**Kick-off: cordless round pool floor robot**

Owners of small and medium private pools with flat floors want to clean them without a hose, a pump house or a trailing cable. We will build them a round, battery-powered robot that vacuums the floor only. The owner drops it in, lifts it out, empties it and charges it.

What it has to do:

- Run 70 minutes on a charge and clean a 50 square metre floor in that time, unattended. It must take a new line after each wall, in pools from 3 to 8 m across.
- Work down to 2.5 m, with the electrics sealed to IP68.
- Hold 2.4 kg of wet dirt and keep back grit of 0.2 mm and larger. The dirt stays in when the robot stops and when it is lifted; the water has to run out.
- Come out of the pool by one hand. Allow for an 80 N pull with dirt and trapped water aboard.
- Be emptied without tools.
- Keep powered moving parts out of reach of a child's finger, taken as a 5.6 mm probe.
- Weigh no more than 4 kg dry and fit a carton space 380 by 380 by 210 mm high.
- Stand chlorinated water and summer sun.

We plan 30,000 a year. This is a cheap product in its class, and cost counts in every decision, tooling included.

We assemble in our own plant. Around us we have toolmakers and the usual suppliers for a consumer-goods maker: machining, castings, sheet metal and pressings, plastics and rubber, wire and tube work, extrusions, converted foam and textiles, plating, circuit assembly, and catalogue motors, batteries and fasteners.

Please come back with a layout, the reasoning behind it, and a plain statement of which targets are met, missed or still to be tested.

The designer's answer:

**One stream to clean and to travel**

The brief gives me three load cases. At 2.5 m the water presses with 0.25 bar. Lifted out, the robot weighs (3.5 + 2.4) × 9.81 = 58 N plus trapped water, hence the 80 N pull. The third is energy: 70 minutes at 25 W is 29 Wh.

The obvious layout is a suction pump plus driven wheels. A 5 W wheel drive would add 5.8 Wh, a fifth more battery, and at least one more gearbox and sealed shaft. But the cleaning stream has to leave the robot anyway, and if it leaves sideways its reaction pushes the robot along. So the wheels run free.

To reverse, I could turn one pump's jet with a diverter. That saves a 213 g motor and an impeller, but needs an actuator working in gritty water outside the sealed space. I take two pumps, one facing each way, and run one at a time.

I estimate 4.8 m³/h, or 1.33 kg/s. The duct mouth is 58 by 13 mm, so the jet leaves at about 1.8 m/s and pushes with 1.33 × 1.8 = 2.4 N. That is much water at little head, which suits a mixed-flow impeller: six vanes, 37 mm across at the inlet and 43 at the outlet, with 0.6 mm tip gap. It should need 0.045 N m at about 3,400 rpm. A brushed 555 motor is rated 0.048 and peaks at 0.11, so it drives the impeller directly, with little continuous margin: 6%, on an estimate. Its torque and its heat in the closed pod must be measured, and the vanes flattened if it runs hot.

Water enters through two 90 by 18 mm slots in the bowl's floor at about 0.4 m/s, passes up through a flat mesh and reaches the pumps. The mesh ring has about 300 cm² open, so the water crosses it at only 4 to 5 cm/s. A bag would hold more, but it needs height and is messier to empty. Silicone flaps on raised throats shut the slots when the pump stops.

Eighteen bars round each intake leave 5.3 mm slots, and nine bars across each duct leave 4.8 mm. The duct bars' tips stand in grooves of the pump cover, so a finger cannot spread them there. The intake bars' feet stand between teeth 1.2 mm high on the pod's cover, as grooves there would thin a wall that bears the water's pressure.

**A dry pod that does not float**

Motors, battery and board share one pod in the middle. It displaces about 0.9 litres, which lifts 8.8 N, while motors and battery weigh only 5.7 N. Even with its shell it would about float and leave the wheels no grip. Eight steel plates, 68 g each, add 5.3 N low down. Three lie under the battery and five opposite: the two extra plates, 136 g, balance the 160 g pack.

The cup closes upward against a flat cover on a 3 mm O-ring in a groove 2.3 mm deep, a 23% squeeze. Depth presses the joint shut. The cup's floor, taken as a simply supported disc, sees 1.26 × 0.025 × (55/3.5)² = 7.8 MPa. At the button's hole a recess leaves 2.35 mm, and the hole doubles the stress: 7.8 × (3.5/2.35)² × 2 = 35 MPa. PC-ABS yields near 50, and the button's nut stiffens that spot. Creep over repeated dives and the nut's preload are not in that sum; they must be worked out, and the floor thickened if need be.

Each shaft runs through two lip seals in a tower of the cover. The same tower centres the motor, whose steel mounting plate floats on its screws. Those screws end in blind bosses, so none pierces the cover. Glass-filled PBT keeps the towers true.

Every wire stays in the pod. Seven plugs go in from above, and the battery's and the button's fit no other socket. Only the motor leads reach the cover, with enough slack to lift it 110 mm.

**A new line after each wall**

Straight runs back and forth would clean one strip. A steering motor would need another seal, so I let the floor steer. The front and rear wheels sit in forks whose axles lie 12 mm outboard of their stems. The trailing fork rests 1° off straight. The leading one is unstable and swings to a stop. With the front wheel leading, the side wheels follow 131 mm behind it (139 mm with the rear one leading), and 2° gives an arc of 131 / tan 2° = 3.75 m radius. Turning the square stop gives 4° or 6°, for 1.9 or 1.25 m in small pools.

The price is that the four wheels share no exact turning centre. The trailing wheel scrubs by about 3°, and the side force that swings the leading fork is only of the order of 0.1 N.

**Lifting it out full**

The hand pulls on a loop handle of two shells. The inner one has four ribs 110 mm long that bear under the outer one and stiffen the arch. From there the load passes through four screws to the turret, four more to the lid (20 N each), and three latches to the bowl (27 N each if they share it evenly). The latches' pads lean so that lifting draws them shut. A twist-lock rim would save the latches, but grit would jam it.

Two umbrella valves under screened openings drain the bowl. Two keys of the lid drop into V notches in the bowl's tongue; turned by one latch, the lid stands high and no latch shuts.

**Making and assembling 30,000 a year**

That volume pays for moulds, so nearly all the shells are injection moulded with about 1° of draft: ASA where the sun reaches, ABS for pump casing and cover, glass-filled PP for impellers. Acetal serves forks, wheels and latches, which all turn wet and without grease. Flat steel parts are stamped, and inlet flaps and meshes die-cut. Each drain's mesh is a disc with a strip welded round its edge. Motors, seals, battery, button, charge socket and screws are bought.

The pod is built first and leak-tested. Lid and pump casing go onto its posts, then the impellers and pump cover. The turret, already carrying its handle and outlet flaps, is screwed on from under the lid, where a driver passes the pod's flange. The bowl gets its valves, scrapers and clipped-in forks. The filter drops in, the head follows, and the latches are pinned last. Service runs the same way back: the turret comes off first, then the pumps, then the pod.

**Against the brief**

- Size: met as drawn, a 335 mm circle round the latch lugs and 186 mm high, in a space of 380 by 380 by 210 mm.
- Mass: met as drawn, 3.5 kg against 4 kg. The larger bowl must be checked against both limits.
- Run time: to be tested. The pack holds 3.5 × 10.8 = 37.8 Wh: 97 minutes at my estimate of 23.5 W, and 91 at the full 25 W. Cells of 2.6 Ah would hold 28.1 Wh, only 67 minutes at 25 W even when new, so I take 3.5 Ah cells, dearer but no larger: worn to 80% they still hold 3.5 × 10.8 × 0.8 = 30 Wh, or 72 minutes at 25 W. The pack's lower limit of 9.3 V may use up those two minutes, so a worn pack must be run too.
- 50 m² floor: likely missed; new lines: to be tested. At an estimated 16 m/min a 90 mm strip sweeps 100 m² in 70 minutes, only twice the floor, and unguided lanes will miss patches. So the inlets must sweep a wider strip; the width has to be worked out, as longer slots slow the inflow and a drain stands in the way at one end of each. Friction under the fork's collar may rival that 0.1 N side force; this is the least certain part of the design. If the fork sticks, its 12 mm trail must grow.
- 2.5 m and IP68: to be tested. The shaft seals are the wearing parts.
- 2.4 kg of dirt: missed with leaves alone, else to be tested. The bowl holds about 2.3 litres, enough for sand and silt, but that much sand stands above the inlets' mouths and may bury the flaps. Wet leaves alone fall short: 2.3 litres of them weigh about 2.3 kg with the water between them, and less once it has run out. The bowl and its throats must grow taller, and the bowl wider too if the carton's spare 24 mm is not enough; drained leaves have to be weighed first.
- 0.2 mm grit: met by the mesh, whose opening is 0.18 mm; to be tested at the filter's seats, which have no gasket, at the 0.2 mm gap between its collar and the pod's flange, and under the drain screens' sills, where a bowl floor warped by 0.1 mm opens the 0.1 mm gap to 0.2 mm. The collar's gap is already as wide as the grit, so it must be closed by a soft lip.
- Dirt kept in, water let out: to be tested. The drain screens have mesh in their sides too, down to a sill 1.3 mm above the bowl's floor. On solid rims their frames would dam the water 9 mm deep, and the last 0.2 litres or so could only seep out past the scrapers' prongs; the sill leaves 0.2 × 1.3 / 9 = 0.03 litres. The windows in the sides need slides, which makes the screens' mould dearer.
- 80 N pull: to be tested on the whole load path.
- Emptying without tools: met, three hand latches.
- Child's finger: to be tested at the outlets, where play in the grooves opens the slots to 4.8 + 2 × 0.13 = 5.06 mm and the bars, though held at both ends, can bend between them. To be tested at the intakes too, which can be reached only with the lid off: their slots are 5.3 mm, and with loose lower ends the bars could spread. The teeth on the pod's cover leave each foot 0.1 mm of play, so a slot opens there to 5.3 + 2 × 0.1 = 5.5 mm. That is only 0.1 mm under the probe, and halfway up the bars can still bend. Where a pressed probe gets through, the bars must be thicker.
- Chlorine and sun: to be tested, above all on the nitrile shaft seals and the acetal latches.
- Cost: not costed; parts, moulds and assembly must be priced before release.

Two compromises remain for the user. Button and charge socket are under the pod, so the robot must be tipped to reach them, and the 27 mm under the grip suits bare fingers, not gloves.

I have not yet drawn three changes in the model that follows: the wider inlets, the larger bowl with its taller throats, and the collar's lip. All alter moulds, so they hold up its release.

design.py (build123d, millimetres) builds the pieces and their assembly, and ends with product, the parts list, where each made piece names the folder of its shop programs. Its other words: bodies: what moves as one, the first standing still; joins: how the copies of a body hold; joints: a tree, each at 0 in the pose drawn; after: joints that move first; holds_by: the pair that keeps a setting, or hand, or load; stops: copies that meet at the end of a range; followers: pushed along until they touch; rolls: how it runs on the floor; cables: drawn only; order: each copy with the way it comes from, and how far; show: about six seconds of the product at work; comes_out: pulls right out; along: threaded on before the wire is fixed; limbs: a latch, tab or flap that bends as part of its piece; yearly: how many are made in a year; spec: the ratings, loads, sizes and flows of such a product; turn: leaves its place by turning; drives: what moves each axis; tools: tool points with their payload. Part 1 of 3:

FILE: design.py
"""Cordless round pool floor robot: a bowl on four free wheels, a filter, and a lid that carries a sealed pod with two jet pumps."""

import functools
import math
from bisect import bisect
from itertools import accumulate

from build123d import *


WALL = 3.5  # bowl, lid and pod
SKIN = 2.5  # turret, handle and small mouldings
DRAFT = math.tan(math.radians(1))
BOSS, PILOT, CLEAR = 6.4, 2.3, 3.3  # for 2.9 thread-forming screws
BIG_BOSS, BIG_PILOT, BIG_CLEAR = 7.4, 2.8, 3.9  # for 3.5 thread-forming screws
ENDS = (0, 180)  # front and rear
QUARTERS = (0, 90, 180, 270)

# Bowl
RIM_R, SEAM_Z = 165, 65
FLOOR_Z, FLOOR_R, BOWL_R, BILGE = 9, 146.5, 157.5, 20
BAND_Z = 58  # lower edge of the bowl's rim
TONGUE_R, TONGUE_H = 159.8, 4  # centres the lid
KEY_ANGLES, KEY_T, KEY_LEAD = (90, 270), 2, 2.5  # two ribs of the lid slide down V notches in the tongue; turned a latch further, the lid stands on it
WELL_R = (63, 61.6)  # bore for the pod, at the floor and at the top
ARCH_Z = 49  # roof of the wheel arches
ARCH_HALF, ARCH_BACK, ARCH_CORNER = (46, 32), (103, 104), (30, 22)  # at the floor and at the roof
INLET_Y, INLET_L, INLET_W, INLET_Z = 81, 90, 18, 36
VALVE_T, VALVE_HALF, VALVE_Y = 1.5, 49, (68.5, 99.9)  # inlet flap
CLAMP_X, CLAMP_Y, CLAMP_W = 30, 94.2, 7.4
SPIGOT_D, SPIGOT_H = 5.2, 1.2  # the strip seats on these, with the flap squeezed by a fifth
SCRAPER_Y, SCRAPER_HALF, PRONG_X, PRONG_W, PRONG_T = 66, 51, 40, 8, 3  # inboard of the inlets, so that the leading inlet meets the dirt first
FINGERS, FINGER_PITCH, FINGER_TIP = 17, 6, 0.2  # they skim the floor, without taking weight off the wheels
DRAIN_R, DRAIN_ANGLE, DRAIN_D, DRAIN_Z, DRAIN_EAR, DRAIN_STEM, SCREEN_T = 96, 52, 36, 18.5, 24, 4, 3

# Wheels and forks
WHEEL_D, WHEEL_W = 44, 20
AXLE_Z = WHEEL_D / 2
WHEEL_R, SIDE_X, SIDE_Y = 135, 131, -4  # front and rear wheel from the centre; the side wheels
TRAIL = 12  # axle from the stem: enough for the floor's grip to swing a fork against its stem's friction
POST_R = WHEEL_R - TRAIL
STEMS = [(0, -POST_R, 0), (0, POST_R, 180), (SIDE_X, SIDE_Y + TRAIL, 0), (-SIDE_X, SIDE_Y + TRAIL, 0)]  # front, rear, right, left: x, y and heading
BEARINGS = [Pos(x, y) * Rot(0, 0, heading) for x, y, heading in STEMS]
REST = 1  # a trailing guide fork rests this far off straight, so that it never starts to lead from dead centre
SWING_C, SWING_A, SWING_B = 2, 4, 6  # a leading one swings to a face of its stop: arcs of about 4 m radius at C, as sold, and 2 and 1.3 m for small pools
FORKS = [place * Rot(0, 0, turn) for place, turn in zip(BEARINGS, (REST, REST, 0, 0))]
FORK_HALF, FORK_FRONT, FORK_BACK, FORK_FOOT, CHEEK = 17, 27, 8.5, 13, 3
AXLE_D, AXLE_L, AXLE_HEAD, AXLE_HEAD_H = 4, 34, 7, 1.5
STEM_D, POST_Z, GROOVE_D, GROOVE_FLATS = 10, 76, 7, 5.8
CLIP_T, TAB_HALF, TAB_L = 2, 4, 18
PEG_D, PEG_R, PEG_H, SLOT_W = 4, 21, 9, 4.3
STOP_BOSS, STOP_H, STOP_WALL, STOP_ROOF = 7, 8.5, 3, 2  # the square boss that a steering stop is screwed to, and the stop's wall at C
STOP_X = PEG_R * math.sin(math.radians(SWING_C)) + PEG_D / 2 + STOP_WALL + STOP_BOSS / 2
STOP_Z = ARCH_Z + WALL + STOP_H
PLAY = 0.25  # water-lubricated plain bearings
PRESS, KNURL = 0.05, 0.08  # the knurled axle in its fork; a hinge pin's knurl is drawn as a plain band at half the height of its teeth

# Latches
LATCH_ANGLES = (60, 180, 300)
LATCH_R, LATCH_HALF, LATCH_TOP_HALF = (166.3, 161.5), 27, 17.5  # its face at the knee and at the top
KNEE_Z, TOE_Y, TOE_T = 63, 164.4, 1.3  # under the knee the face tucks in between the lugs: a knock lands on them, or above the pin, where it shuts the latch
LUG_Y, LUG_Z = 164.5, 50
LATCH_BACK, HOOK_Y = 158.2, 154.4
LATCH_Z = (51.5, 74, 84.5)  # foot, shoulder, top
HINGE_Y, HINGE_Z, HINGE_D, HINGE_L = 161.2, 55, 3, 62
LATCH_SWING = 100
RECESS_Z, RECESS_BACK = (76, 94), (152, 140.5)  # finger recess, at its floor and above the lid
RIDGE_Y, RIDGE_HALF, RIDGE_Z = (155.2, 157), 11, 81.3  # the latch's roof holds the lid down by this ridge
HOOK_LEAN, HOOK_L = 15, 2.5  # the roof's pad leans past the hinge, so that lifting draws the latch shut
JAW = [(3.2, -160.6), (3.2, -157.8), (1.9, -157.8), (1.1, -158.7), (1.65, -159.3), (1.65, -160.6)]  # two pairs of spring jaws hang from the roof
KEEPER = [(0.9, -157.8), (0.9, -158.6), (1.5, -159.6), (1.5, -159.8), (0.6, -161.4)]  # and snap behind these barbs of the lid
KEEPER_X, KEEPER_Z = 5, (67, 70, 80)  # a barb's foot and top, and the top of its rib
KEEPER_RIB_T, KEEPER_KNEE_Z = 1.3, 75  # above its knee the rib slopes back and runs up the ridge as a gusset
JAW_Z, JAW_SWING = 67, 5  # their tips, and how far they give with the lid off centre
HEEL_Y = 157.1  # the open latch rests on four ribs of the bowl

# Lid, at each angle from the handle's line: radius and height of the shoulder's crease, and how far its blend runs to each side
CREASE = [(0, 133, 105.5, 2), (12, 128, 105, 2), (25, 124, 104.3, 2), (38, 123.5, 102.8, 3), (52, 124, 101, 8), (70, 120, 102.5, 15), (90, 116, 104.5, 17)]
BAND_TOP, CREST = (162.8, 76.5), (66, 111.5)
FLANK_BULGE = 1
MOAT = [(104, 82, 77, 19, 31), (111, 138, 89, 26, 34)]  # hollow round the turret: z, front, side, corner and tip radius
DECK_Z, RIB_R = 106.5, 74  # under the turret, and where the ribs begin
VENT_Y, VENT_L, VENT_W, VENT_Z = 133, 55, 4.6, 94.5
RELIEF_DEPTH = 0.5
RELIEFS = [  # on each shoulder: two nested hairpins, a drop and a bar
    [(83, -74, 2), (90, -46, 60), (98, -24), (100, -24), (92, -46, 60), (86, -70, 1), (107, -54, 40), (122, -23), (124, -24), (108, -56, 40)],
    [(88, -68, 1.5), (93, -46, 60), (102, -21, 15), (99, -9), (104, -9), (105, -22, 20), (96, -45, 60), (92, -62, 1), (105, -50, 30), (113, -37), (114, -38), (106, -52, 30)],
    [(99, -53, 1.5), (111, -17, 1), (120, -20, 1)],
    [(110, -14, 1), (110, -10, 1), (123, -11, 1), (122, -16, 1)],
]
TOWER_X, TOWER_Y, TOWER_Z, TOWER_BORE = 45.5, 55, 121, 7.2  # screws of the turret; a driver of 12 passes the pod's flange

# Turret: rounded hexagons of z, front, side, corner radius and tip radius
SLANT = 26  # the hexagon's sides, from the line of travel
TURRET = [(104, 81, 76, 18, 30), (143, 67, 71.5, 18, 30)]
SHOULDER = 14
CROWN = [(142, 52, 55, 34, 40), (151, 33, 34, 24, 28)]
FOOT_X, FOOT_A, FOOT_B, FOOT_Z = 78, 37, 54, 134  # the elliptic seam round each foot of the handle
SHELF_X, HANDLE_SCREW = 59, (67, 8.5)
GAP = 0.2  # seams between covers

# Outlet flaps
FLAP_HALF, FLAP_TIP_HALF, FLAP_Z = 33, 13, (116, 126)
EAR_X, EAR_Y = 21, 56.8
FLAP_GAP, FLAP_SWING = 0.4, 70
KNUCKLE_R, FLAP_PIN_D, FLAP_PIN_L, FLAP_PIN_IN = 2.2, 2, 12, 7.5
LEAN = math.atan2(TURRET[0][1] - TURRET[1][1], TURRET[1][0] - TURRET[0][0])
BROW = (TURRET[1][1] - SHOULDER * math.tan((math.pi / 2 - LEAN) / 2), TURRET[1][0] - SHOULDER)  # centre of the turret's shoulder
FLAP_AXIS_ANGLE = math.radians(55)
FLAP_Y, FLAP_AXIS_Z = BROW[0] + (SHOULDER - 2.3) * math.cos(FLAP_AXIS_ANGLE), BROW[1] + (SHOULDER - 2.3) * math.sin(FLAP_AXIS_ANGLE)

# Handle, from a foot to the middle: outer x, z; inner x, z; depth and half width of the widest line; how full the outer and inner sides are
HANDLE = [
    (77.3, 130, 20, 130, 36, 61, 1.38, 2),
    (76.3, 136, 21, 136, 33, 53, 1.43, 2),
    (75.5, 140.5, 24, 140.5, 30, 43, 1.55, 2),
    (74.7, 144.5, 31, 144.5, 23, 32, 1.8, 2),
    (73.7, 148.5, 39, 148.5, 17, 26.5, 2, 2.1),
    (72.3, 153, 48, 152.5, 13, 24, 2.15, 2.3),
    (69.5, 161, 54, 159, 10, 22.5, 2.2, 2.6),
    (64.5, 171.5, 54, 167, 7.5, 20.5, 2.3, 2.7),
    (55.5, 180.5, 49, 174, 6, 19, 2.3, 2.7),
    (41, 184.5, 40, 176.5, 5.3, 18, 2.3, 2.7),
    (21, 185.7, 21, 177.7, 5.3, 17.5, 2.3, 2.7),
    (0, 186, 0, 178, 5.3, 17.5, 2.3, 2.7),
]
SPANS = 10  # of the spline round one side
HANDLE_SEAM = [(68, 126), (63.8, 146), (60.5, 160), (57.7, 168.7), (51.5, 176.4), (40.5, 179.6), (21, 180.8), (0, 181.1)]  # between handle and grip
GRIP_LAND = 0.6  # its feet end in a land, not a knife edge
GRIP_RIB = (55, (-9, -3, 3, 9), 165)  # half length, y of each, and foot

# Filter
FILTER_R, FILTER_Z, FILTER_RIM = 157.3, 72, 11
MESH_T, MESH_Z = 0.3, 70.5
COLLAR_R, HUB_R = 61.2, 74

# Pumps
POD_ANGLE = 45  # the line through both motors, from the handle's line
MOTOR_U = 35
PUMP_XY = MOTOR_U * math.cos(math.radians(POD_ANGLE))
SCROLL = [(280, 25.5), (235, 26.3), (190, 27.5), (145, 29), (95, 31.3), (45, 33.8), (0, 39)]  # angle and radius, from the tongue on
DUCT_HALF, RAMP_Y, MOUTH_Z = 29, 49, 117.5
PUMP_FLOOR, PUMP_TOP, PUMP_WALL = 109, 130.5, 2
EYE_R, EYE_Z, TIP_GAP = (19, 22), 103.5, 0.6  # the eye flares from its throat to the scroll's floor, and the impeller runs in it
CAGE_R, CAGE_BARS, CAGE_TEETH = 20, 18, 1.2  # its slots keep a child's finger from the vanes; teeth of this height on the pod keep its bars from spreading
VANES, HUB_D, HUB_Z, NUT_Z = 6, 10, 100, 110  # a mixed-flow impeller, for much water at little head
VANE_Z, VANE_ARC, VANE_CAMBER = (EYE_Z, 109.4), 54, 0.45  # leading and trailing edge; no vane overlaps the next, so a plain mould draws them
VANE_T, VANE_EDGE = (2.4, 1.3), 0.6  # thickness along the shaft: in a vane's middle at root and tip, and at its edges
VANE_STATIONS = (0, 0.07, 0.25, 0.5, 0.75, 0.93, 1)  # its sections, from the leading edge to the trailing one
GUARD_BARS, GUARD_PITCH, GUARD_T, GUARD_Y, GUARD_IN = 9, 6, 1.2, (61, 66.5), 0.8  # across each duct, their tips in grooves of the cover; the 4.8 slots stop a child's finger of 5.6
COVER_SCREWS = [(-53, -8.4), (-35.9, -52.3), (25.8, -45)]  # round one pump
POD_POSTS = [(36, -36), (52, -9), (-36, 36), (-52, 9)]

# Pod, in its own frame: u through the motors, v across
POD_Z, POD_TOP, POD_R = 11.5, 87, (58.5, 60)
FLANGE_R, FLANGE_Z = 64.3, 81.5
SEAL_R, SEAL_CORD, SEAL_GROOVE = 60.5, 3, (4, 2.3)  # O-ring 118 x 3 in its face groove, squeezed by 23%
EAR_R, EARS = 69, 8
POD_KEY = (2, 63.2, 67)  # clocks the cover on the cup: half width, inner and outer face
MOTOR_Z, MOTOR_D, MOTOR_L, MOTOR_PILOT, MOTOR_SCREW = 82.5, 35.8, 57, 13, 12.5  # the 555 motor: can 35.8 x 57, 13 pilot, two M3 at 25
MOTOR_TAB, MOTOR_SCREW_L = 11.8, 5
SHAFT_D, SHAFT_FLAT, SHAFT_L = 3.17, 2.7, 33
LIP_SEAL_D, LIP_SEAL_W, LIP_SEAL_Z = 10, 4, 88
PLATE_T, PLATE_R, PLATE_ARM, PLATE_FLOAT = 1.5, 18, 9, 3.6  # each motor's plate floats on its screws, so that only the seal tower locates the motor
PLATE_SCREWS = [(-25.5, 0), (9, 23.5), (9, -23.5)]  # from the motor's axis, outward and across
BALLAST_R, BALLAST_V, BALLAST_NOTCH, BALLAST_T = 53.8, 19.5, 26, 4  # the motors hang between the two stacks
BALLAST_LAYERS = (3, 5)  # under the pack, and across from it, where they balance it
BALLAST_SCREW, BALLAST_RIB = (41, 23), 30
CRADLE_Z, CLAMP_Z = (POD_Z + WALL + BALLAST_T * layers for layers in BALLAST_LAYERS)
PACK, PACK_V = (68, 19, 55.5), 30.5  # three 18650 cells side by side
PAD = (50, 12, 3)
SACHET, SACHET_V = (36, 16, 7), -38
BUTTON_V, BUTTON_D, BUTTON_HEAD, SOCKET_V, SOCKET_D, SOCKET_HEAD = -13, 19, 25, 14, 12, 18
ELECTRODE, ELECTRODE_D, ELECTRODE_HEAD, ELECTRODE_L, ELECTRODE_SLOT = (16, 4), 3, (9, 2), 10, (1, 0.8)  # an M3 stud with a slotted head
PORT_CORD, PORT_SEAT = 1.5, (2, 1.15)  # each of these heads seats hard on the floor, over an O-ring that is squeezed by 23% in a recess of this width and depth
TAG_T, TAG_BEND, TAG_TAIL = 0.3, 4.5, 7.5  # M3 solder tag
TETHER_L, TETHER_T = 30, 1.2
BOARD_Z, BOARD_T, BOARD_R, BOARD_EDGE, BOARD_TONGUE = 52, 1.6, 53, -19.5, (15, 17)  # face up in the cup
BOARD_HOLES = [(-37, -32.5), (37, -32.5), (-10.5, 12.5), (10.5, 12.5)]  # on the ballast clamp, and on the cradle
POWER, SIGNAL = (3.96, 8, 8, 9, 16.5, 1.7, 2), (2.5, 7.4, 5.8, 7, 9.8, 1, 2)  # JST VH and XH: pitch, width, depth, height, height with the plug in, hole, poles
PACK_PLUG = (POWER[0], 12, *POWER[2:6], 3)  # a VH of three poles, the only one in the pod: plus, thermistor, minus
BUTTON_PLUG = (5, 10, *POWER[2:])  # JST NV, the only one in the pod
CONNECTORS = {  # reference: kind, u, v, turn
    "J1": (PACK_PLUG, 0, 11, 0), "J2": (BUTTON_PLUG, 0.5, -12.5, 0), "J3": (POWER, -27, -27, 180), "J4": (POWER, 27, -27, 180),
    "J5": (SIGNAL, -10.5, 1, 90), "J7": (SIGNAL, -14, -27, 0), "J8": (SIGNAL, 14, -27, 0),
}


def outline(points, plane=Plane.XY):
    """A closed wire through corners (x, y) or (x, y, radius) on a plane."""
    at, marks = [Vector(p[0], p[1]) for p in points], []
    for k, corner in enumerate(at):
        r = points[k][2] if len(points[k]) > 2 else 0
        a, b = (at[k - 1] - corner).normalized(), (at[(k + 1) % len(at)] - corner).normalized()
        half = math.radians(a.get_angle(b)) / 2
        marks.append([corner + a * (r / math.tan(half)), corner + (a + b).normalized() * (r / math.sin(half) - r), corner + b * (r / math.tan(half))] if r else [corner])
    edges = []
    for mark, after in zip(marks, marks[1:] + marks[:1]):
        mark = [plane.from_local_coords(p) for p in mark]
        edges += [Edge.make_three_point_arc(*mark)] if len(mark) > 1 else []
        edges.append(Edge.make_line(mark[-1], plane.from_local_coords(after[0])))
    return Wire(edges)


def level(z):
    return Plane.XY.offset(z)


def both_sides(points):
    """Corners on +x, followed by their mirror images."""
    return [*points, *[(-p[0], *p[1:]) for p in points[::-1]]]


def rectangle(x0, x1, y0, y1, r=0, grow=0):
    return [(x, y, r and r + grow) for x, y in ((x0 - grow, y0 - grow), (x1 + grow, y0 - grow), (x1 + grow, y1 + grow), (x0 - grow, y1 + grow))]


def drafted(*wires):
    """A ruled solid through outlines; its flat sides are true planes."""
    faces = Solid.make_loft(wires, ruled=True).faces()
    flat = lambda f: Face(Wire.make_polygon([e @ 0 for e in f.outer_wire().order_edges()]))
    straight = lambda f: f.geom_type == GeomType.BSPLINE and all(e.length - (e @ 1 - e @ 0).length < 1e-6 for e in f.edges()) and f.is_planar
    return Solid(Shell([flat(f) if straight(f) else f for f in faces]))


def turned(points):
    """A solid of revolution about z from corners (r, z) or (r, z, radius)."""
    return Solid.revolve(Face(outline(points, Plane.XZ)), 360, Axis.Z)


def post(x, y, d, root, tip):
    """A drafted boss or core pin, d across at its tip."""
    return Solid.make_cone(d / 2 + DRAFT * abs(tip - root), d / 2, abs(tip - root), Plane((x, y, root), z_dir=(0, 0, tip - root)))


def pilot(x, y, d, mouth, floor):
    """A screw's pilot hole with half a degree of draft, d across 6 deep."""
    deep = abs(floor - mouth)
    return Solid.make_cone(d / 2 + 0.07, d / 2 + 0.06 - 0.01 * deep, deep + 1, Plane((x, y, mouth), z_dir=(0, 0, floor - mouth)).offset(-1))


def pin(x, y, d, z0, z1):
    return Solid.make_cylinder(d / 2, z1 - z0, Plane((x, y, z0)))


def pin_across(y, z, d, x0, x1):
    return Solid.make_cylinder(d / 2, abs(x1 - x0), Plane((x0, y, z), z_dir=(x1 - x0, 0, 0)))


def block(x0, x1, y0, y1, root, tip, r=0):
    """A drafted rib or pocket, of the given size at its tip."""
    return drafted(outline(rectangle(x0, x1, y0, y1, r, DRAFT * abs(tip - root)), level(root)), outline(rectangle(x0, x1, y0, y1, r), level(tip)))


def slab(x0, x1, y0, y1, z0, z1):
    return Solid.make_box(x1 - x0, y1 - y0, z1 - z0, Plane((x0, y0, z0)))


def along_x(points, x0, x1):
    return Solid.extrude(Face(outline(points, Plane.YZ.offset(x0))), (x1 - x0, 0, 0))


def along_y(points, y0, y1):
    return Solid.extrude(Face(outline(points, Plane.XZ.offset(-y0))), (0, y1 - y0, 0))


def around(shape, angles):
    return [shape.rotate(Axis.Z, a) for a in angles]


def polar(r, angle):
    return r * math.cos(math.radians(angle)), r * math.sin(math.radians(angle))


def hexagon(z, front, side, corner, tip, inset=0):
    front, side, (c, s) = front - inset, side - inset, polar(1, SLANT)
    x = (side - front * s) / c
    return outline(both_sides([(x, -front, corner - inset), (side / c, 0, tip - inset), (x, front, corner - inset)]), level(z))


def even(rows, count, steps):
    """Rows at even steps, on curves that pass through the given ones and never overshoot them."""
    rates = [[(v - u) / h for u, v in zip(a, b)] for a, b, h in zip(rows, rows[1:], steps)]
    slopes = [rates[0], *([2 * p * q / (p + q) if p * q > 0 else 0 for p, q in zip(a, b)] for a, b in zip(rates, rates[1:])), rates[-1]]
    for i in range(count):
        s, k = i * sum(steps) / (count - 1), 0
        while k < len(steps) - 1 and s > steps[k]:
            s, k = s - steps[k], k + 1
        t, h = s / steps[k], steps[k]
        yield [(1 + 2 * t) * (1 - t) ** 2 * a + t * (1 - t) ** 2 * h * p + t * t * (3 - 2 * t) * b + t * t * (t - 1) * h * q for a, b, p, q in zip(rows[k], rows[k + 1], slopes[k], slopes[k + 1])]


def corners(x, y):
    return [(sx * x, sy * y) for sy in (1, -1) for sx in (1, -1)]


def top_edges(shape):
    return shape.faces().sort_by(Axis.Z)[-1].edges()


# ---------------------------------------------------------------- bowl


def arch_plan(z, half, back, corner, grow):
    return outline(both_sides([(half + grow, -RIM_R - 15), (half + grow, grow - back, corner + grow)]), level(z))


def arch(grow, *above):
    """The front wheel arch, grown into the bowl and carried on through the outlines above."""
    low, high = zip(ARCH_HALF, ARCH_BACK, ARCH_CORNER)
    return drafted(arch_plan(FLOOR_Z - 1, *low, grow), arch_plan(ARCH_Z, *high, grow), *above)


def throat(grow, top):
    """The front inlet's passage, grown into the bowl."""
    return block(-INLET_L / 2 - grow, INLET_L / 2 + grow, -INLET_Y - INLET_W / 2 - grow, -INLET_Y + INLET_W / 2 + grow, FLOOR_Z - 1, top, 3 + grow)


def bowl_ring(inset, top):
    """The bowl's body between well and side, set in from the outside."""
    flare = (BOWL_R - FLOOR_R) / (SEAM_Z - FLOOR_Z)
    z = FLOOR_Z + inset
    return turned([(WELL_R[0] + inset, z, 5 - inset), (FLOOR_R + inset * (flare - 1.02), z, BILGE - inset), (BOWL_R - 1.02 * inset + flare * (top - SEAM_Z), top), (WELL_R[1] + inset, top)])


def limit_slot():
    """Arc slot for a guide fork's peg, about a stem at the origin; the peg meets its first end at REST."""
    lost = math.degrees((SLOT_W - PEG_D) / 2 / PEG_R)
    with BuildPart() as slot:
        with BuildSketch(level(ARCH_Z - 1)):
            SlotArc(Edge.make_circle(PEG_R, Plane.XY, -90 + REST + lost, -90 + SWING_B + lost), SLOT_W)
        extrude(amount=WALL + 2)
    return slot.part


def drain_places():
    return [Rot(0, 0, DRAIN_ANGLE + a) * Pos(0, -DRAIN_R) for a in ENDS]


def make_bowl(drilled=True):
    inside = FLOOR_Z + WALL
    top = (ARCH_HALF[1], ARCH_BACK[1], ARCH_CORNER[1])
    with BuildPart() as bowl:
        add(bowl_ring(0, SEAM_Z))
        add(turned([(BOWL_R - 2, SEAM_Z), (BOWL_R - 2, SEAM_Z - WALL), (RIM_R - 3.2, SEAM_Z - WALL), (RIM_R - 3, BAND_Z), (RIM_R - 0.7, BAND_Z, 1), (RIM_R - 0.4, SEAM_Z),
                    (TONGUE_R + 1.2, SEAM_Z), (TONGUE_R + 0.5, SEAM_Z + TONGUE_H), (TONGUE_R - 0.8, SEAM_Z + TONGUE_H), (TONGUE_R - 1, SEAM_Z)]))  # rim and tongue
        half, crest = KEY_T / 2 + 0.15, SEAM_Z + TONGUE_H
        notch = both_sides([(half, SEAM_Z), (half + 0.05, SEAM_Z + 1), (half + KEY_LEAD, crest), (half + KEY_LEAD, crest + 1)])
        add(around(along_y(notch, -TONGUE_R - 2, -TONGUE_R + 2), KEY_ANGLES), mode=Mode.SUBTRACT)
        pocket = drafted(arch_plan(ARCH_Z + WALL - 0.1, *top, 0.1), arch_plan(SEAM_Z + 3, *top, 0.4))
        island = arch(WALL, arch_plan(SEAM_Z + 2, *top, WALL - 0.3)).cut(pocket)  # its wall rises to seat the filter
        add(bowl_ring(WALL, SEAM_Z + 1).cut(*around(island, QUARTERS), *around(throat(SKIN, INLET_Z), ENDS)), mode=Mode.SUBTRACT)
        hollow = arch(0)
        add(around(hollow.fillet(4, [e for e in top_edges(hollow) if e.center().Y > -RIM_R]), QUARTERS), mode=Mode.SUBTRACT)
        add(around(throat(0, INLET_Z + 1), ENDS), mode=Mode.SUBTRACT)
        gussets = along_y(both_sides([(20, ARCH_Z + 1), (20, ARCH_Z + WALL + 1), (STEM_D / 2, POST_Z - 6)]), -2, 2) & block(-18, 18, -0.7, 0.7, ARCH_Z + 1, POST_Z)
        with Locations(*BEARINGS):  # fork bearings
            add([post(0, 0, STEM_D + 2 * SKIN, ARCH_Z + 1, POST_Z), gussets])
            add(pin(0, 0, STEM_D + PLAY, ARCH_Z - 1, POST_Z + 1), mode=Mode.SUBTRACT)
        with Locations(*BEARINGS[:2]):  # a slot for each guide fork's peg, and a boss for its stop
            half = STOP_BOSS / 2 - 0.1
            add(block(STOP_X - half, STOP_X + half, -PEG_R - half, -PEG_R + half, ARCH_Z + 1, STOP_Z, 1))
            add([limit_slot(), pilot(STOP_X, -PEG_R, PILOT, STOP_Z, ARCH_Z + 2)], mode=Mode.SUBTRACT)
        with Locations(*BEARINGS[2:]):  # the side forks' pegs are fixed
            add(pin(0, -PEG_R, PEG_D + 0.2, ARCH_Z - 1, ARCH_Z + WALL + 1), mode=Mode.SUBTRACT)
        with GridLocations(2 * CLAMP_X, 2 * CLAMP_Y, 2, 2):  # bosses of the flap clamps, cored from below
            add(post(0, 0, BOSS + 0.6, inside - 1, INLET_Z))
            add([pilot(0, 0, PILOT, INLET_Z, INLET_Z - 10), post(0, 0, 3.2, FLOOR_Z - 1, INLET_Z - 12)], mode=Mode.SUBTRACT)
        with GridLocations(2 * PRONG_X, 2 * SCRAPER_Y, 2, 2):
            add(slab(-PRONG_W / 2 - 0.1, PRONG_W / 2 + 0.1, -PRONG_T / 2 - 0.1, PRONG_T / 2 + 0.1, FLOOR_Z - 1, inside + 1), mode=Mode.SUBTRACT)
        with Locations(*drain_places()):
            r = DRAIN_D / 2
            add([post(x, 0, BOSS, inside - 1, DRAIN_Z) for x in (-DRAIN_EAR, DRAIN_EAR)])
            openings = pin(0, 0, DRAIN_D, FLOOR_Z - 1, inside + 1).cut(pin(0, 0, DRAIN_STEM + 6, 0, DRAIN_Z), *around(slab(-r, r, -1.5, 1.5, 0, DRAIN_Z), (0, 90)))
            add([*openings.solids(), pin(0, 0, DRAIN_STEM, FLOOR_Z - 1, inside + 1), *[pilot(x, 0, PILOT, DRAIN_Z, FLOOR_Z + 1.6) for x in (-DRAIN_EAR, DRAIN_EAR)]], mode=Mode.SUBTRACT)
        with Locations(*[Rot(0, 0, a) for a in LATCH_ANGLES]):  # a gap in the rim and two lugs for each latch
            gap = LATCH_HALF + 0.5
            add(slab(-gap - 1, gap + 1, -RIM_R - 5, -LATCH_BACK + 0.5, LATCH_Z[0], SEAM_Z + TONGUE_H + 1), mode=Mode.SUBTRACT)
            cheek = [(-HINGE_Y + 10.4, LUG_Z), (-LUG_Y, LUG_Z, 1.2), (-LUG_Y - 0.2, SEAM_Z), (-HINGE_Y + 7.5, SEAM_Z)]
            lug = along_x(cheek, gap - 1, gap + 5) & block(gap + 0.1, gap + WALL, -RIM_R - 5, -FLOOR_R, SEAM_Z + 0.5, LUG_Z - 0.5)
            add([lug, lug.mirror(Plane.YZ), *[block(x - 1, x + 1, -HEEL_Y, -HEEL_Y + 4, SEAM_Z - 2.5, LATCH_Z[0] - 2) for x in range(-9, 10, 6)]])
            if drilled:
                add([pin_across(-HINGE_Y, HINGE_Z, HINGE_D, s * (gap - 1), s * (gap + 5)) for s in (1, -1)], mode=Mode.SUBTRACT)
    return bowl.part


def latch_sides(inset):
    """The latch's outline from the front, as a prism."""
    shoulder, top = LATCH_Z[1] - 0.4 * inset, LATCH_Z[2] - inset
    low = (LATCH_HALF + 0.2 - 1.15 * inset, LATCH_Z[0] - 2) if inset else (LATCH_HALF, KNEE_Z)
    sides = both_sides([low, (LATCH_HALF - 0.2 - 1.15 * inset, shoulder, 6 - inset), (LATCH_TOP_HALF - 0.6 * inset, top + 1)])
    return along_y(sides, -LATCH_R[0] - 1, -HOOK_Y + 2)


def latch_body(inset):
    """The latch from its knee up, or the room inside it from its foot up."""
    low, shoulder, top = LATCH_Z[0] - 1 if inset else KNEE_Z, LATCH_Z[1] - 0.4 * inset, LATCH_Z[2] - inset
    face = turned([(FLOOR_R, low), (LATCH_R[0] - inset, low), (LATCH_R[0] - inset - 0.4, shoulder - 2, 25), (LATCH_R[1] + 1 - 0.9 * inset, top, 4.5 - inset), (FLOOR_R, top)])
    return face & latch_sides(inset)


def latch_foot():
    """From the knee's arc down to a nearly straight toe."""
    def plan(z, half, middle, corner):
        ends, back = [(s * half, -corner, z) for s in (-1, 1)], [(s * half, -HOOK_Y + 2, z) for s in (1, -1)]
        return Wire([Edge.make_three_point_arc(ends[0], (0, -middle, z), ends[1]), *Wire.make_polygon([ends[1], *back, ends[0]], close=False).edges()])

    corner = math.sqrt(LATCH_R[0] ** 2 - LATCH_HALF**2)
    return drafted(plan(KNEE_Z, LATCH_HALF, LATCH_R[0], corner), plan(LATCH_Z[0], LATCH_HALF - 0.15, TOE_Y, corner - 0.15))


def behind_latch():
    low, high = LATCH_Z[0] - 2, LATCH_Z[2] + 2
    return along_x([(-LATCH_BACK - 0.1, low), (-LATCH_BACK + 0.2, RECESS_Z[0] + 0.5), (-HOOK_Y, RIDGE_Z - 2), (-HOOK_Y + 0.1, high), (-FLOOR_R, high), (-FLOOR_R, low)], -40, 40)


def make_latch():
    roof = LATCH_Z[2] - SKIN
    with BuildPart() as latch:
        add([latch_body(0), latch_foot()])
        flat = along_x([(TOE_T - TOE_Y, LATCH_Z[0] - 1), (TOE_T - TOE_Y + 0.35, LATCH_Z[2]), (-FLOOR_R, LATCH_Z[2]), (-FLOOR_R, LATCH_Z[0] - 1)], -40, 40)
        add(latch_body(SKIN) & flat, mode=Mode.SUBTRACT)
        tip = roof - (HOOK_L + 0.5) * math.tan(math.radians(HOOK_LEAN))
        add(along_x([(-HOOK_Y - HOOK_L, roof), (-HOOK_Y + 0.5, tip), (-HOOK_Y + 0.5, roof + 1), (-HOOK_Y - HOOK_L, roof + 1)], -RIDGE_HALF, RIDGE_HALF))
        add(behind_latch(), mode=Mode.SUBTRACT)
        jaw = Solid.extrude_taper(Face(outline(JAW[::-1], level(JAW_Z))), (0, 0, roof + 0.8 - JAW_Z), -0.6)
        with GridLocations(2 * KEEPER_X, 0, 2, 1):
            add([jaw, jaw.mirror(Plane.YZ)])
        add(pin_across(-HINGE_Y, HINGE_Z, HINGE_D + PLAY, -LATCH_HALF - 1, LATCH_HALF + 1), mode=Mode.SUBTRACT)
    return latch.part


def fork_gap(grow=0):
    """The room between a fork's cheeks."""
    half = FORK_HALF - CHEEK + grow
    return along_y(both_sides([(half + 0.3, FORK_FOOT - 5), (half - 0.4, ARCH_Z - 3.6 + grow, 1.5)]), -FORK_FRONT - 5, FORK_BACK + 5)


def fork_section(x):
    lean = DRAFT * abs(x)
    front, back, top, foot = lean - FORK_FRONT, FORK_BACK - lean, ARCH_Z - 0.4 - lean, FORK_FOOT + lean
    return outline([(front, top), (front + 0.5, AXLE_Z - 2, 6), (-TRAIL - 5, foot, 6), (-TRAIL + 5, foot, 6), (back - 5, AXLE_Z, 6), (back, top - 4), (back, top)], Plane.YZ.offset(x))


def make_fork():
    groove = POST_Z + PLAY
    with BuildPart() as fork:
        add(drafted(fork_section(-FORK_HALF), fork_section(0), fork_section(FORK_HALF)))
        add(fork_gap(), mode=Mode.SUBTRACT)
        r = STEM_D / 2
        add(turned([(0, ARCH_Z - 2), (r + 1.5, ARCH_Z - 2), (r + 1.5, ARCH_Z), (r, ARCH_Z), (r, groove), (GROOVE_D / 2, groove), (GROOVE_D / 2, groove + CLIP_T + 0.1),
                    (r, groove + CLIP_T + 0.1), (r, groove + 4), (r - 1, groove + 5), (0, groove + 5)]))  # thrust collar, stem and groove
        add(turned([(0, ARCH_Z - 2), (PEG_D / 2, ARCH_Z - 2), (PEG_D / 2, ARCH_Z + PEG_H - 1), (PEG_D / 2 - 0.6, ARCH_Z + PEG_H), (0, ARCH_Z + PEG_H)]).moved(Pos(0, -PEG_R)))
        with GridLocations(GROOVE_FLATS + 2, 0, 2, 1):  # two flats key the clip
            add(slab(-1, 1, -r, r, groove, groove + CLIP_T + 0.1), mode=Mode.SUBTRACT)
        add(post(0, 0, 3.4, ARCH_Z - 5, groove + 6), mode=Mode.SUBTRACT)
        add(pin_across(-TRAIL, AXLE_Z, AXLE_D - PRESS, -FORK_HALF - 1, FORK_HALF + 1), mode=Mode.SUBTRACT)
    return fork.part


def make_fork_clip():
    with BuildPart() as clip:
        with BuildSketch():
            Circle(6.5)
            with Locations((0, (TAB_L + 4) / 2)):
                RectangleRounded(2 * TAB_HALF, TAB_L - 4, 2)  # finger tab
            add(Face(Wire.make_circle(GROOVE_D / 2 + 0.1)) & Face(outline(rectangle(-GROOVE_FLATS / 2 - 0.1, GROOVE_FLATS / 2 + 0.1, -5, 5))), mode=Mode.SUBTRACT)
            mouth = GROOVE_FLATS / 2 - 0.35
            add(Face(outline(both_sides([(mouth + 1.6, -8), (mouth, -3.2), (mouth, 0)]))), mode=Mode.SUBTRACT)
        extrude(amount=CLIP_T)
    return clip.part


def make_steering_stop():
    """A square cap with uneven walls; each quarter turn on its boss brings another face to the fork's peg. C faces -x."""
    c, a, b = (STOP_X - PEG_D / 2 - PEG_R * math.sin(math.radians(swing)) for swing in (SWING_C, SWING_A, SWING_B))
    high, half = STOP_H - 0.3, STOP_BOSS / 2 - 0.05
    with BuildPart() as stop:
        add(drafted(outline(rectangle(-c, b, -a, a, 1.5), level(-high)), outline(rectangle(-c, b, -a, a, 1.5, -0.1), level(STOP_ROOF))))
        add(block(-half, half, -half, half, -high - 1, 0, 0.8), mode=Mode.SUBTRACT)
        Hole(CLEAR / 2)
    return stop.part


def make_wheel():
    r, half, hub, bore = WHEEL_D / 2, WHEEL_W / 2, FORK_HALF - CHEEK - 0.6, (AXLE_D + PLAY) / 2
    side = [(r - 0.3, half, 1.5), (r - 2.7, half), (r - 3, 1.5, 1), (4.9, 1.5, 1), (4.5, hub), (bore + 0.5, hub), (bore + 0.1, hub - 0.4)]
    with BuildPart() as wheel:
        add(turned([(r, 0), *side, (bore - 0.03, 0), *[(p[0], -p[1], *p[2:]) for p in side[::-1]]]))
        with PolarLocations(0, 6):  # ribs
            add([block(4, r - 2, -0.7, 0.7, s * 1, s * (half - 2)) for s in (1, -1)])
    return wheel.part


AXLE_PROFILE = [(0, -AXLE_L), (AXLE_D / 2 - 0.4, -AXLE_L), (AXLE_D / 2, 0.8 - AXLE_L), (AXLE_D / 2, 0), (AXLE_HEAD / 2, 0), (AXLE_HEAD / 2, AXLE_HEAD_H - 0.6), (AXLE_HEAD / 2 - 0.8, AXLE_HEAD_H), (0, AXLE_HEAD_H)]


def make_axle():
    with BuildPart() as axle:
        add(turned(AXLE_PROFILE))
    return axle.part


VALVE_OUTLINE = rectangle(-VALVE_HALF, VALVE_HALF, -VALVE_Y[1], -VALVE_Y[0], 3)


def make_inlet_flap():
    with BuildPart() as flap:
        with BuildSketch():
            add(Face(outline(VALVE_OUTLINE)))
            with Locations((-CLAMP_X, -CLAMP_Y), (CLAMP_X, -CLAMP_Y)):
                Circle(SPIGOT_D / 2 + 0.05, mode=Mode.SUBTRACT)
        extrude(amount=VALVE_T)
    return flap.part


def make_clamp_strip():
    with BuildPart() as strip:
        add(block(-VALVE_HALF, VALVE_HALF, -CLAMP_W / 2, CLAMP_W / 2, 0, WALL, 2))
        add([block(x0, x1, -0.8, 0.8, WALL - 1, WALL + 2.5, 0.5) for x0, x1 in ((-VALVE_HALF + 3, -CLAMP_X - 5), (-CLAMP_X + 5, CLAMP_X - 5), (CLAMP_X + 5, VALVE_HALF - 3))])
        with GridLocations(2 * CLAMP_X, 0, 2, 1):
            add(pin(0, 0, SPIGOT_D, -SPIGOT_H, 0))
            Hole(CLEAR / 2)
    return strip.part


def make_scraper():  # drawn flat, y is the height above the floor
    above, half = FLOOR_Z + WALL, PRONG_W / 2
    with BuildPart() as scraper:
        with BuildSketch():
            add(Face(outline(rectangle(-SCRAPER_HALF, SCRAPER_HALF, FLOOR_Z - 3.5, FLOOR_Z, 0.8))))
            with GridLocations(2 * PRONG_X, 0, 2, 1):
                add(Face(outline(both_sides([(half, FLOOR_Z - 1), (half, above), (half + 0.7, above), (half + 0.7, above + 0.6), (half - 1.5, above + 5)]))))
        extrude(amount=PRONG_T / 2, both=True)
        with BuildSketch():  # fingers that stir the dirt
            with Locations((0, FINGER_TIP)):
                with GridLocations(FINGER_PITCH, 0, FINGERS, 1):
                    Rectangle(FINGER_PITCH - 2, FLOOR_Z - 2, align=(Align.CENTER, Align.MIN))
        extrude(amount=0.6, both=True)
    return scraper.part


def make_drain_valve():
    r, stem = DRAIN_D / 2 + 3, DRAIN_STEM / 2
    with BuildPart() as valve:
        add(turned([(0, -2), (6, -2), (r, -0.8), (r, 0), (stem, 0), (stem, WALL), (stem + 0.7, WALL), (stem + 0.7, WALL + 0.6), (stem - 0.8, WALL + 3.5), (0, WALL + 3.5)]))
    return valve.part


DRAIN_MESH_D = DRAIN_D + 3
SCREEN_FOOT = FLOOR_Z + WALL + 0.1 - DRAIN_Z - SCREEN_T / 2  # from the mesh's disc down to the screen's sill, which clears the floor by less than a mesh opening


def make_drain_mesh():  # a disc with a strip welded round its edge
    r, half = DRAIN_MESH_D / 2, MESH_T / 2
    with BuildPart() as mesh:
        add(turned([(0, -half), (r - MESH_T, -half), (r - MESH_T, SCREEN_FOOT + 0.5), (r, SCREEN_FOOT + 0.5), (r, half), (0, half)]))
    return mesh.part


def make_drain_screen():
    with BuildPart() as screen:
        with BuildSketch():
            Circle(DRAIN_D / 2 + 3.5)
            SlotCenterToCenter(2 * DRAIN_EAR, 8)
            Circle(DRAIN_D / 2 - 1.5, mode=Mode.SUBTRACT)
            with GridLocations(2 * DRAIN_EAR, 0, 2, 1):
                Circle(CLEAR / 2, mode=Mode.SUBTRACT)
        extrude(amount=SCREEN_T / 2, both=True)
        inner, outer, sill = DRAIN_D / 2 + 0.4, DRAIN_D / 2 + 2.4, SCREEN_FOOT + 1.2
        add(turned([(inner, SCREEN_FOOT), (outer, SCREEN_FOOT), (outer, sill), (inner, sill)]))
        with PolarLocations(0, 6):  # pillars, with mesh between them
            add(slab(inner + 0.2, outer - 0.2, -1, 1, SCREEN_FOOT + 0.2, -1))
        add(make_drain_mesh(), mode=Mode.SUBTRACT)
    return screen.part


# ---------------------------------------------------------------- filter


def filter_plan(z, inset):
    """The filter's outline: a circle with a notch round each wheel post."""
    with BuildSketch(level(z)) as plan:
        Circle(FILTER_R - inset)
        add(around(Face(arch_plan(0, ARCH_HALF[1], ARCH_BACK[1], ARCH_CORNER[1], 0.3 + inset)), QUARTERS), mode=Mode.SUBTRACT)
        fillet([v for v in plan.vertices() if abs(math.hypot(v.X, v.Y) - FILTER_R + inset) < 0.01], 5 - min(inset, 2.5))
    return plan.sketch.face().outer_wire()


def make_filter_mesh():
    with BuildPart() as mesh:
        with BuildSketch():
            add(Face(filter_plan(0, FILTER_RIM / 2)))
            Circle(HUB_R - FILTER_RIM / 2, mode=Mode.SUBTRACT)
        extrude(amount=MESH_T / 2, both=True)
    return mesh.part


def make_filter_tray():  # its mesh lies on z = 0
    seat, under, face, top = (z - MESH_Z for z in (SEAM_Z, FILTER_Z - WALL, FILTER_Z, FLANGE_Z - 0.2))
    with BuildPart() as tray:
        add(drafted(filter_plan(seat, 0.15), filter_plan(face, 0)))
        add(drafted(filter_plan(seat - 1, SKIN - 0.1), filter_plan(under, SKIN)), mode=Mode.SUBTRACT)
        add(Solid.extrude(Face(filter_plan(under - 1, FILTER_RIM)), (0, 0, WALL + 2)), mode=Mode.SUBTRACT)
        r = COLLAR_R  # the collar closes the gap from the well up to the pod's flange
        add(turned([(r + 0.15, seat), (r + 2.8, seat), (r + 2.9, under), (HUB_R, under), (HUB_R, face), (r + 2.6, face), (r + 2.4, top), (r + 0.25, top), (r, 0)]))
        with PolarLocations(0, 4):
            add(slab(HUB_R - 1, ARCH_BACK[1] - FILTER_RIM + 1, -2.5, 2.5, under, face))
        with PolarLocations(0, 4, 45):
            add(slab(HUB_R - 1, FILTER_R - FILTER_RIM + 1, -2.5, 2.5, under, face))
            add(block(r + 2, FILTER_R - 2, -0.9, 0.9, under + 0.5, seat + 0.5))
            add(block(FILTER_R - 12, FILTER_R - 4.4, -0.75, 0.75, under, seat - 3))  # centres the tray in the bowl
        with PolarLocations(0, 4):  # clock it on the wheel arches
            add([block(s * (ARCH_HALF[1] + 7) - 3.3, s * (ARCH_HALF[1] + 7) + 3.3, -SIDE_X - 0.9, -SIDE_X + 0.9, under + 0.5, seat - 3) for s in (1, -1)])
        add(make_filter_mesh(), mode=Mode.SUBTRACT)
    return tray.part


# ---------------------------------------------------------------- lid


def meridian(angle, r, z, blend, inset):
    """The lid's section at an angle: flank, blend and shoulder."""
    rim, crease, crest = Vector(*BAND_TOP), Vector(r, z), Vector(*CREST)
    bend = (rim + crease) / 2 + Vector(1.2, 1.6) * FLANK_BULGE
    out, back = (bend - crease).normalized(), (crest - crease).normalized()
    foot, base = rim + (rim - bend).normalized() * 8, SEAM_Z - 8
    curves = [[foot, bend, crease + out * blend], [crease + out * blend, crease, crease + back * blend], [crease + back * blend, crest], [crest, Vector(crest.X, base)], [Vector(crest.X, base), Vector(foot.X, base)], [Vector(foot.X, base), foot]]
    place = lambda p: Vector(*polar(p.X - 0.5 * inset, angle), p.Y - 0.92 * inset)
    return Wire([(Edge.make_bezier if len(c) > 2 else Edge.make_line)(*map(place, c)) for c in curves])


@functools.cache
def dome(inset):
    """The lid's skin, before the hollows are cut."""
    rows = [*[(-r[0], *r[1:]) for r in CREASE[:0:-1]], *CREASE]
    half = Solid.make_loft([meridian(*row, inset) for row in even(rows, 25, [b[0] - a[0] for a, b in zip(rows, rows[1:])])])
    skin = [f for f in half.faces() if f.bounding_box().size.X > 1]
    ring = Solid(Shell([*skin, *[f.mirror(Plane.YZ) for f in skin]]))
    lean, foot = (RIM_R - BAND_TOP[0]) / (BAND_TOP[1] - SEAM_Z), SEAM_Z - bool(inset)
    band = turned([(0, foot), (RIM_R - inset + lean * (SEAM_Z - foot), foot), (RIM_R - inset - lean * 50, SEAM_Z + 50), (0, SEAM_Z + 50)])
    return ring.fuse(pin(0, 0, 2 * CREST[0] + 4, SEAM_Z - 5, CREST[1] - inset - 2)) & band


def finger_recess(grow):
    def plan(z, back, bend):
        half = LATCH_HALF + 1.2 + grow + (z - RECESS_Z[0]) * DRAFT * 2
        return outline(both_sides([(half, -RIM_R - 10), (half, -bend + 0.5 * grow, 5 + grow), (LATCH_TOP_HALF - 1 + 0.4 * grow, -back + 1.15 * grow, 4 + grow)]), level(z))

    return drafted(plan(RECESS_Z[0] - grow, RECESS_BACK[0] + 0.6 * grow, LATCH_BACK - 2 + 0.5 * grow), plan(RECESS_Z[1], RECESS_BACK[1], LATCH_BACK - 9))


@functools.cache
def lid_body(inset):
    """The lid as a solid, or the room inside it."""
    moat = drafted(*[hexagon(z - inset, *sizes, inset=-0.2 * inset) for z, *sizes in MOAT], hexagon(CREST[1] + 5, *MOAT[1][1:], inset=-2))
    deck = drafted(*[hexagon(z - inset, *TURRET[0][1:], inset=SKIN + 0.4 + inset + 0.37 * (z - MOAT[0][0])) for z in (MOAT[0][0] - 0.5, DECK_Z)])
    return dome(inset).cut(moat.cut(deck), *around(finger_recess(inset), LATCH_ANGLES))


def make_lid():
    under = DECK_Z - WALL
    with BuildPart() as lid:
        add(lid_body(0))
        fence = drafted(filter_plan(FILTER_Z, 0.5), filter_plan(DECK_Z + 2, 0.1)).cut(drafted(filter_plan(FILTER_Z - 1, 1.8), filter_plan(DECK_Z + 3, 2.2)))
        rib = along_y([(RIB_R, DECK_Z + 4), (RIB_R + 5, FLANGE_Z + 12), (FILTER_R - 1.2, FILTER_Z + 2), (FILTER_R - 1.1, DECK_Z + 4)], -2, 2) & block(0, RIM_R, -0.7, 0.7, DECK_Z + 5, FILTER_Z)
        keys = around(block(-KEY_T / 2, KEY_T / 2, -RIM_R, -FILTER_R - 1, BAND_TOP[1] + 3, SEAM_Z + 0.3), KEY_ANGLES)
        add(lid_body(WALL).cut(fence.fuse(*around(rib, [22.5 + 45 * k for k in range(8)])), *keys), mode=Mode.SUBTRACT)  # the fence holds the filter down and shuts in the suction space
        with BuildSketch(level(VENT_Z - 8), mode=Mode.PRIVATE) as vent:  # a slit with three notches
            with Locations((0, -VENT_Y + VENT_W / 4)):
                Rectangle(VENT_L, VENT_W / 2)
            with Locations((0, -VENT_Y)):
                Rectangle(7, VENT_W)
                with GridLocations(VENT_L - 4, 0, 2, 1):
                    Rectangle(4, VENT_W)
        add(Solid.extrude(vent.sketch.face(), (0, 0, 15)), mode=Mode.SUBTRACT)
        add(slab(-VENT_L / 2, VENT_L / 2, -VENT_Y - VENT_W / 2, -VENT_Y + VENT_W / 2, VENT_Z - 8, VENT_Z + 7).cut(dome(0).moved(Pos(0, 0, -1.1))), mode=Mode.SUBTRACT)
        marks = [Solid.extrude(Face(outline([(s * x, *rest) for x, *rest in shape], level(VENT_Z))), (0, 0, 20)) for shape in RELIEFS for s in (1, -1)]
        add(Compound(marks).cut(dome(0).moved(Pos(0, 0, -RELIEF_DEPTH))), mode=Mode.SUBTRACT)
        with Locations(*[Rot(0, 0, a) for a in LATCH_ANGLES]):  # a gap in the band, a ridge and two keepers for each latch
            add(block(-LATCH_HALF - 0.9, LATCH_HALF + 0.9, -RIM_R - 5, -LATCH_BACK + 0.7, RECESS_Z[0] + 0.5, SEAM_Z - 0.5), mode=Mode.SUBTRACT)
            add(block(-RIDGE_HALF, RIDGE_HALF, -RIDGE_Y[1], -RIDGE_Y[0], RECESS_Z[0] - 1, RIDGE_Z, 0.5))
            barb = Solid.extrude(Face(outline(both_sides(KEEPER), level(KEEPER_Z[0]))), (0, 0, KEEPER_Z[1] - KEEPER_Z[0]))
            nose, back, soffit = KEEPER[-1][1], KEEPER[0][1], RECESS_Z[0] - WALL
            gusset = [(nose, SEAM_Z), (back, SEAM_Z), (back, soffit, 0.4), (-RIDGE_Y[0], soffit), (-RIDGE_Y[0], KEEPER_Z[2]), (-RIDGE_Y[1], KEEPER_Z[2]), (nose, KEEPER_KNEE_Z)]
            hanger = block(-KEEPER_RIB_T / 2, KEEPER_RIB_T / 2, nose + 0.7, -RIDGE_Y[1] + 0.5, *KEEPER_Z[1:]) & along_x(gusset, -2, 2)
            add([Pos(x, 0) * barb.fuse(hanger) for x in (-KEEPER_X, KEEPER_X)])
        with Locations(*corners(TOWER_X, TOWER_Y)):
            add(post(0, 0, TOWER_BORE + 3.6, under + 0.5, TOWER_Z))
            add([post(0, 0, TOWER_BORE, under - 5, TOWER_Z - SKIN), pin(0, 0, BIG_CLEAR, under, TOWER_Z + 1)], mode=Mode.SUBTRACT)
        add([pin(s * PUMP_XY, s * PUMP_XY, 2 * CAGE_R + 4, under - 1, DECK_Z + 1) for s in (1, -1)], mode=Mode.SUBTRACT)  # for the pumps' intakes
        add([pin(x, y, BIG_CLEAR, under - 1, DECK_Z + 1) for x, y in POD_POSTS], mode=Mode.SUBTRACT)
    return lid.part


# ---------------------------------------------------------------- turret, flaps and handle


def front_at(z, inset=0):
    """How far the turret's front stands from the centre."""
    return TURRET[0][1] - (z - TURRET[0][0]) * math.tan(LEAN) - inset / math.cos(LEAN)


@functools.cache
def turret_body(inset):
    (z0, _, side0, *radii), (z1, _, side1, *_) = TURRET
    row = lambda z: hexagon(z, front_at(z, inset) + inset, side0 + (side1 - side0) * (z - z0) / (z1 - z0), *radii, inset=inset)
    walls = drafted(row(z0 - bool(inset)), row(z1 - inset))
    crown = drafted(*[hexagon(z - inset, *sizes, inset=0.2 * inset) for z, *sizes in CROWN])
    body = walls.fillet(SHOULDER - inset, top_edges(walls)).fuse(crown.fillet(22 - inset, top_edges(crown))).solid()
    return body.fillet(10 + inset, [e for wire in body.faces().filter_by(Plane.XY).sort_by(Axis.Z)[1].inner_wires() for e in wire.edges()])


def feet(grow, z):
    """The room that the handle's two feet take in the turret."""
    foot = drafted(*[Wire([Edge.make_ellipse(FOOT_B + grow + more, FOOT_A + grow + more, Plane((FOOT_X, 0, h), x_dir=(0, 1, 0), z_dir=(0, 0, 1)))]) for h, more in ((z, 0), (z + 22, 0.4))])
    return around(foot, ENDS)


def flap_window(grow):
    """The front flap's outline: a shield with an ear at each upper corner."""
    half, top = FLAP_HALF + grow, TURRET[1][0] + 3
    shield = both_sides([(FLAP_TIP_HALF + 0.25 * grow, FLAP_Z[0] - grow, 10), (half, FLAP_Z[1] - 0.6 * grow, 5), (half + grow / 2, top)])
    between = -FLAP_Y + (KNUCKLE_R + 0.1 + grow if grow else -KNUCKLE_R / 2)
    plan = both_sides([(half + 1, -90), (half + 1, -EAR_Y - 3 + 4.5 * grow), (half - 2, -EAR_Y + 3.5 * grow, 2), (EAR_X + 2 - 1.5 * grow, -EAR_Y + 3.5 * grow, 2), (EAR_X - 1 - grow, between)])
    return along_y(shield, -95, -50) & Solid.extrude(Face(outline(plan, level(FLAP_Z[0] - 3))), (0, 0, 40))

def make_turret():
    seat = FLAP_PIN_D + PLAY
    with BuildPart() as turret:
        add(turret_body(0))
        shelves = around(slab(SHELF_X, 90, -50, 50, FOOT_Z - SKIN, FOOT_Z), ENDS)  # carry the handle
        x0, x1, z = FLAP_HALF + 0.6, FLAP_HALF + 6.5, FLAP_AXIS_Z - seat / 2
        seats = [block(*xs, y - 3, y + 3, TURRET[1][0], z) for xs in ((x0, x1), (-x1, -x0)) for y in (FLAP_Y, -FLAP_Y)]  # for the flaps' pins
        boss = post(0, 0, BIG_BOSS - 1, TURRET[1][0], TOWER_Z).fuse(block(0, 12, -0.7, 0.7, TURRET[1][0], TOWER_Z + 1))  # stands on a tower of the lid, tied to the wall by a web
        bosses = [Pos(x, y) * Rot(0, 0, math.degrees(math.atan2(y, x))) * boss for x, y in corners(TOWER_X, TOWER_Y)]
        add(turret_body(SKIN).cut(*shelves, *seats, *bosses), mode=Mode.SUBTRACT)
        add([pilot(x, y, BIG_PILOT, TOWER_Z, TOWER_Z + 17) for x, y in corners(TOWER_X, TOWER_Y)], mode=Mode.SUBTRACT)
        add(feet(GAP / 2, FOOT_Z), mode=Mode.SUBTRACT)
        add(around(flap_window(FLAP_GAP), ENDS), mode=Mode.SUBTRACT)
        reach = FLAP_HALF + FLAP_PIN_L - FLAP_PIN_IN + 0.3
        add(around(along_x([(-FLAP_Y - seat / 2, z - 1), (-FLAP_Y + seat / 2, z - 1), (-FLAP_Y + seat / 2, z + seat, 1.1), (-FLAP_Y - seat / 2, z + seat, 1.1)], -reach, reach), ENDS), mode=Mode.SUBTRACT)
        add([pin(x, y, BIG_CLEAR, FOOT_Z - 5, FOOT_Z + 1) for x, y in corners(*HANDLE_SCREW)], mode=Mode.SUBTRACT)
    return turret.part


def brow(inset):
    """The turret's front and shoulder as a prism across."""
    z0, z1 = FLAP_Z[0] - 5, TURRET[1][0] - inset
    return along_x([(-front_at(z0, inset), z0), (-front_at(z1, inset), z1, SHOULDER - inset), (-45, z1), (-45, z0)], -40, 40)


def make_outlet_flap():
    with BuildPart() as flap:
        add(brow(0))
        add(brow(SKIN), mode=Mode.SUBTRACT)
        add(flap_window(0), mode=Mode.INTERSECT)
        add(pin_across(-FLAP_Y, FLAP_AXIS_Z, 2 * KNUCKLE_R, -FLAP_HALF, FLAP_HALF))
        add([pin_across(-FLAP_Y, FLAP_AXIS_Z, FLAP_PIN_D, s * (FLAP_HALF - FLAP_PIN_IN), s * (FLAP_HALF + 1)) for s in (1, -1)], mode=Mode.SUBTRACT)
    return flap.part


def handle_section(xo, zo, xi, zi, widest, half, n_out, n_in, inset):
    across = Vector(xi - xo, 0, zi - zo)
    outer = Vector(xo, 0, zo - 0.8 * inset * min(max((168 - zo) / 16, 0), 1))  # the feet's roofs keep their wall
    fine = []
    for k in range(201):
        c, s = polar(1, 0.9 * k)
        n, reach = (n_out, widest - inset) if c > 0 else (n_in, across.length - widest - inset)
        fine.append((widest - math.copysign(abs(c) ** (2 / n), c) * reach, abs(s) ** (2 / n) * (half - 1.15 * inset) * (k < 200)))
    run = [0, *accumulate(math.dist(a, b) for a, b in zip(fine, fine[1:]))]
    spots = [(bisect(run, at := run[-1] * k / SPANS) - 1, at) for k in range(1, SPANS)]
    marks = [fine[0], *([u + (v - u) * (at - run[i]) / (run[i + 1] - run[i]) for u, v in zip(fine[i], fine[i + 1])] for i, at in spots), fine[-1]]
    ways = [Vector(0, s * run[-1] / SPANS) for s in (1, -1)]
    side = Edge.make_spline([outer + across.normalized() * d + Vector(0, y) for d, y in marks], ways, parameters=list(range(SPANS + 1)), scale=False)
    return Wire([side, side.mirror(Plane.XZ)])


@functools.cache
def handle_body(inset):
    rows = [*HANDLE, *[(-r[0], r[1], -r[2], *r[3:]) for r in HANDLE[-2::-1]]]
    steps = [math.dist(a[:2], b[:2]) + math.dist(a[2:4], b[2:4]) + abs(a[5] - b[5]) for a, b in zip(rows, rows[1:])]
    return Solid.make_loft([handle_section(*row, inset) for row in even(rows, 31, steps)])


@functools.cache
def under_seam(shift):
    """All that lies inside the seam between handle and grip."""
    points = [Vector(x * (1 - shift / HANDLE_SEAM[2][0]), -70, z - shift) for x, z in both_sides(HANDLE_SEAM[:-1])]
    points.insert(len(points) // 2, Vector(0, -70, HANDLE_SEAM[-1][1] - shift))
    return Solid.extrude(Face(Wire([Edge.make_spline(points), Edge.make_line(points[-1], points[0])])), (0, 140, 0))


def make_handle():
    with BuildPart() as handle:
        add(handle_body(0))
        add(under_seam(0), mode=Mode.SUBTRACT)
        add(handle_body(SKIN), mode=Mode.SUBTRACT)
        for x, y in corners(*HANDLE_SCREW):  # screw bosses, each tied to the leg by a web
            web = block(min(x, 1.2 * x), max(x, 1.2 * x), y - 0.7, y + 0.7, FOOT_Z + 35, FOOT_Z + 1)
            add(post(x, y, BIG_BOSS - 1, FOOT_Z + 45, FOOT_Z).fuse(web) & handle_body(SKIN / 2))
        with PolarLocations(0, 2):  # cored up to the wall
            add([pilot(x, y, BIG_PILOT, FOOT_Z, FOOT_Z + 32) & handle_body(0.65 * SKIN) for x, y in corners(*HANDLE_SCREW)[1::2]], mode=Mode.SUBTRACT)
        split(bisect_by=level(FOOT_Z))
    return handle.part


def make_grip():
    with BuildPart() as grip:
        add(handle_body(0))
        add(under_seam(GAP / 2), mode=Mode.INTERSECT)
        add(handle_body(SKIN), mode=Mode.SUBTRACT)
        add(slab(-90, 90, -70, 70, FOOT_Z - 10, FOOT_Z + 20).cut(*feet(-GAP / 2, FOOT_Z)), mode=Mode.SUBTRACT)
        soles = [Solid.extrude(face.moved(Pos(0, 0, -2)), (0, 0, 5)) for face in section(handle_body(0), level(FOOT_Z + GRIP_LAND), mode=Mode.PRIVATE).faces()]
        add(slab(-90, 90, -70, 70, FOOT_Z - 1, FOOT_Z + 2).cut(*soles), mode=Mode.SUBTRACT)
        half, across, foot = GRIP_RIB
        add([block(-half, half, y - 0.75, y + 0.75, foot, HANDLE[-1][1]) & handle_body(SKIN).moved(Pos(0, 0, -0.3)) for y in across])  # ribs up into the handle
    return grip.part
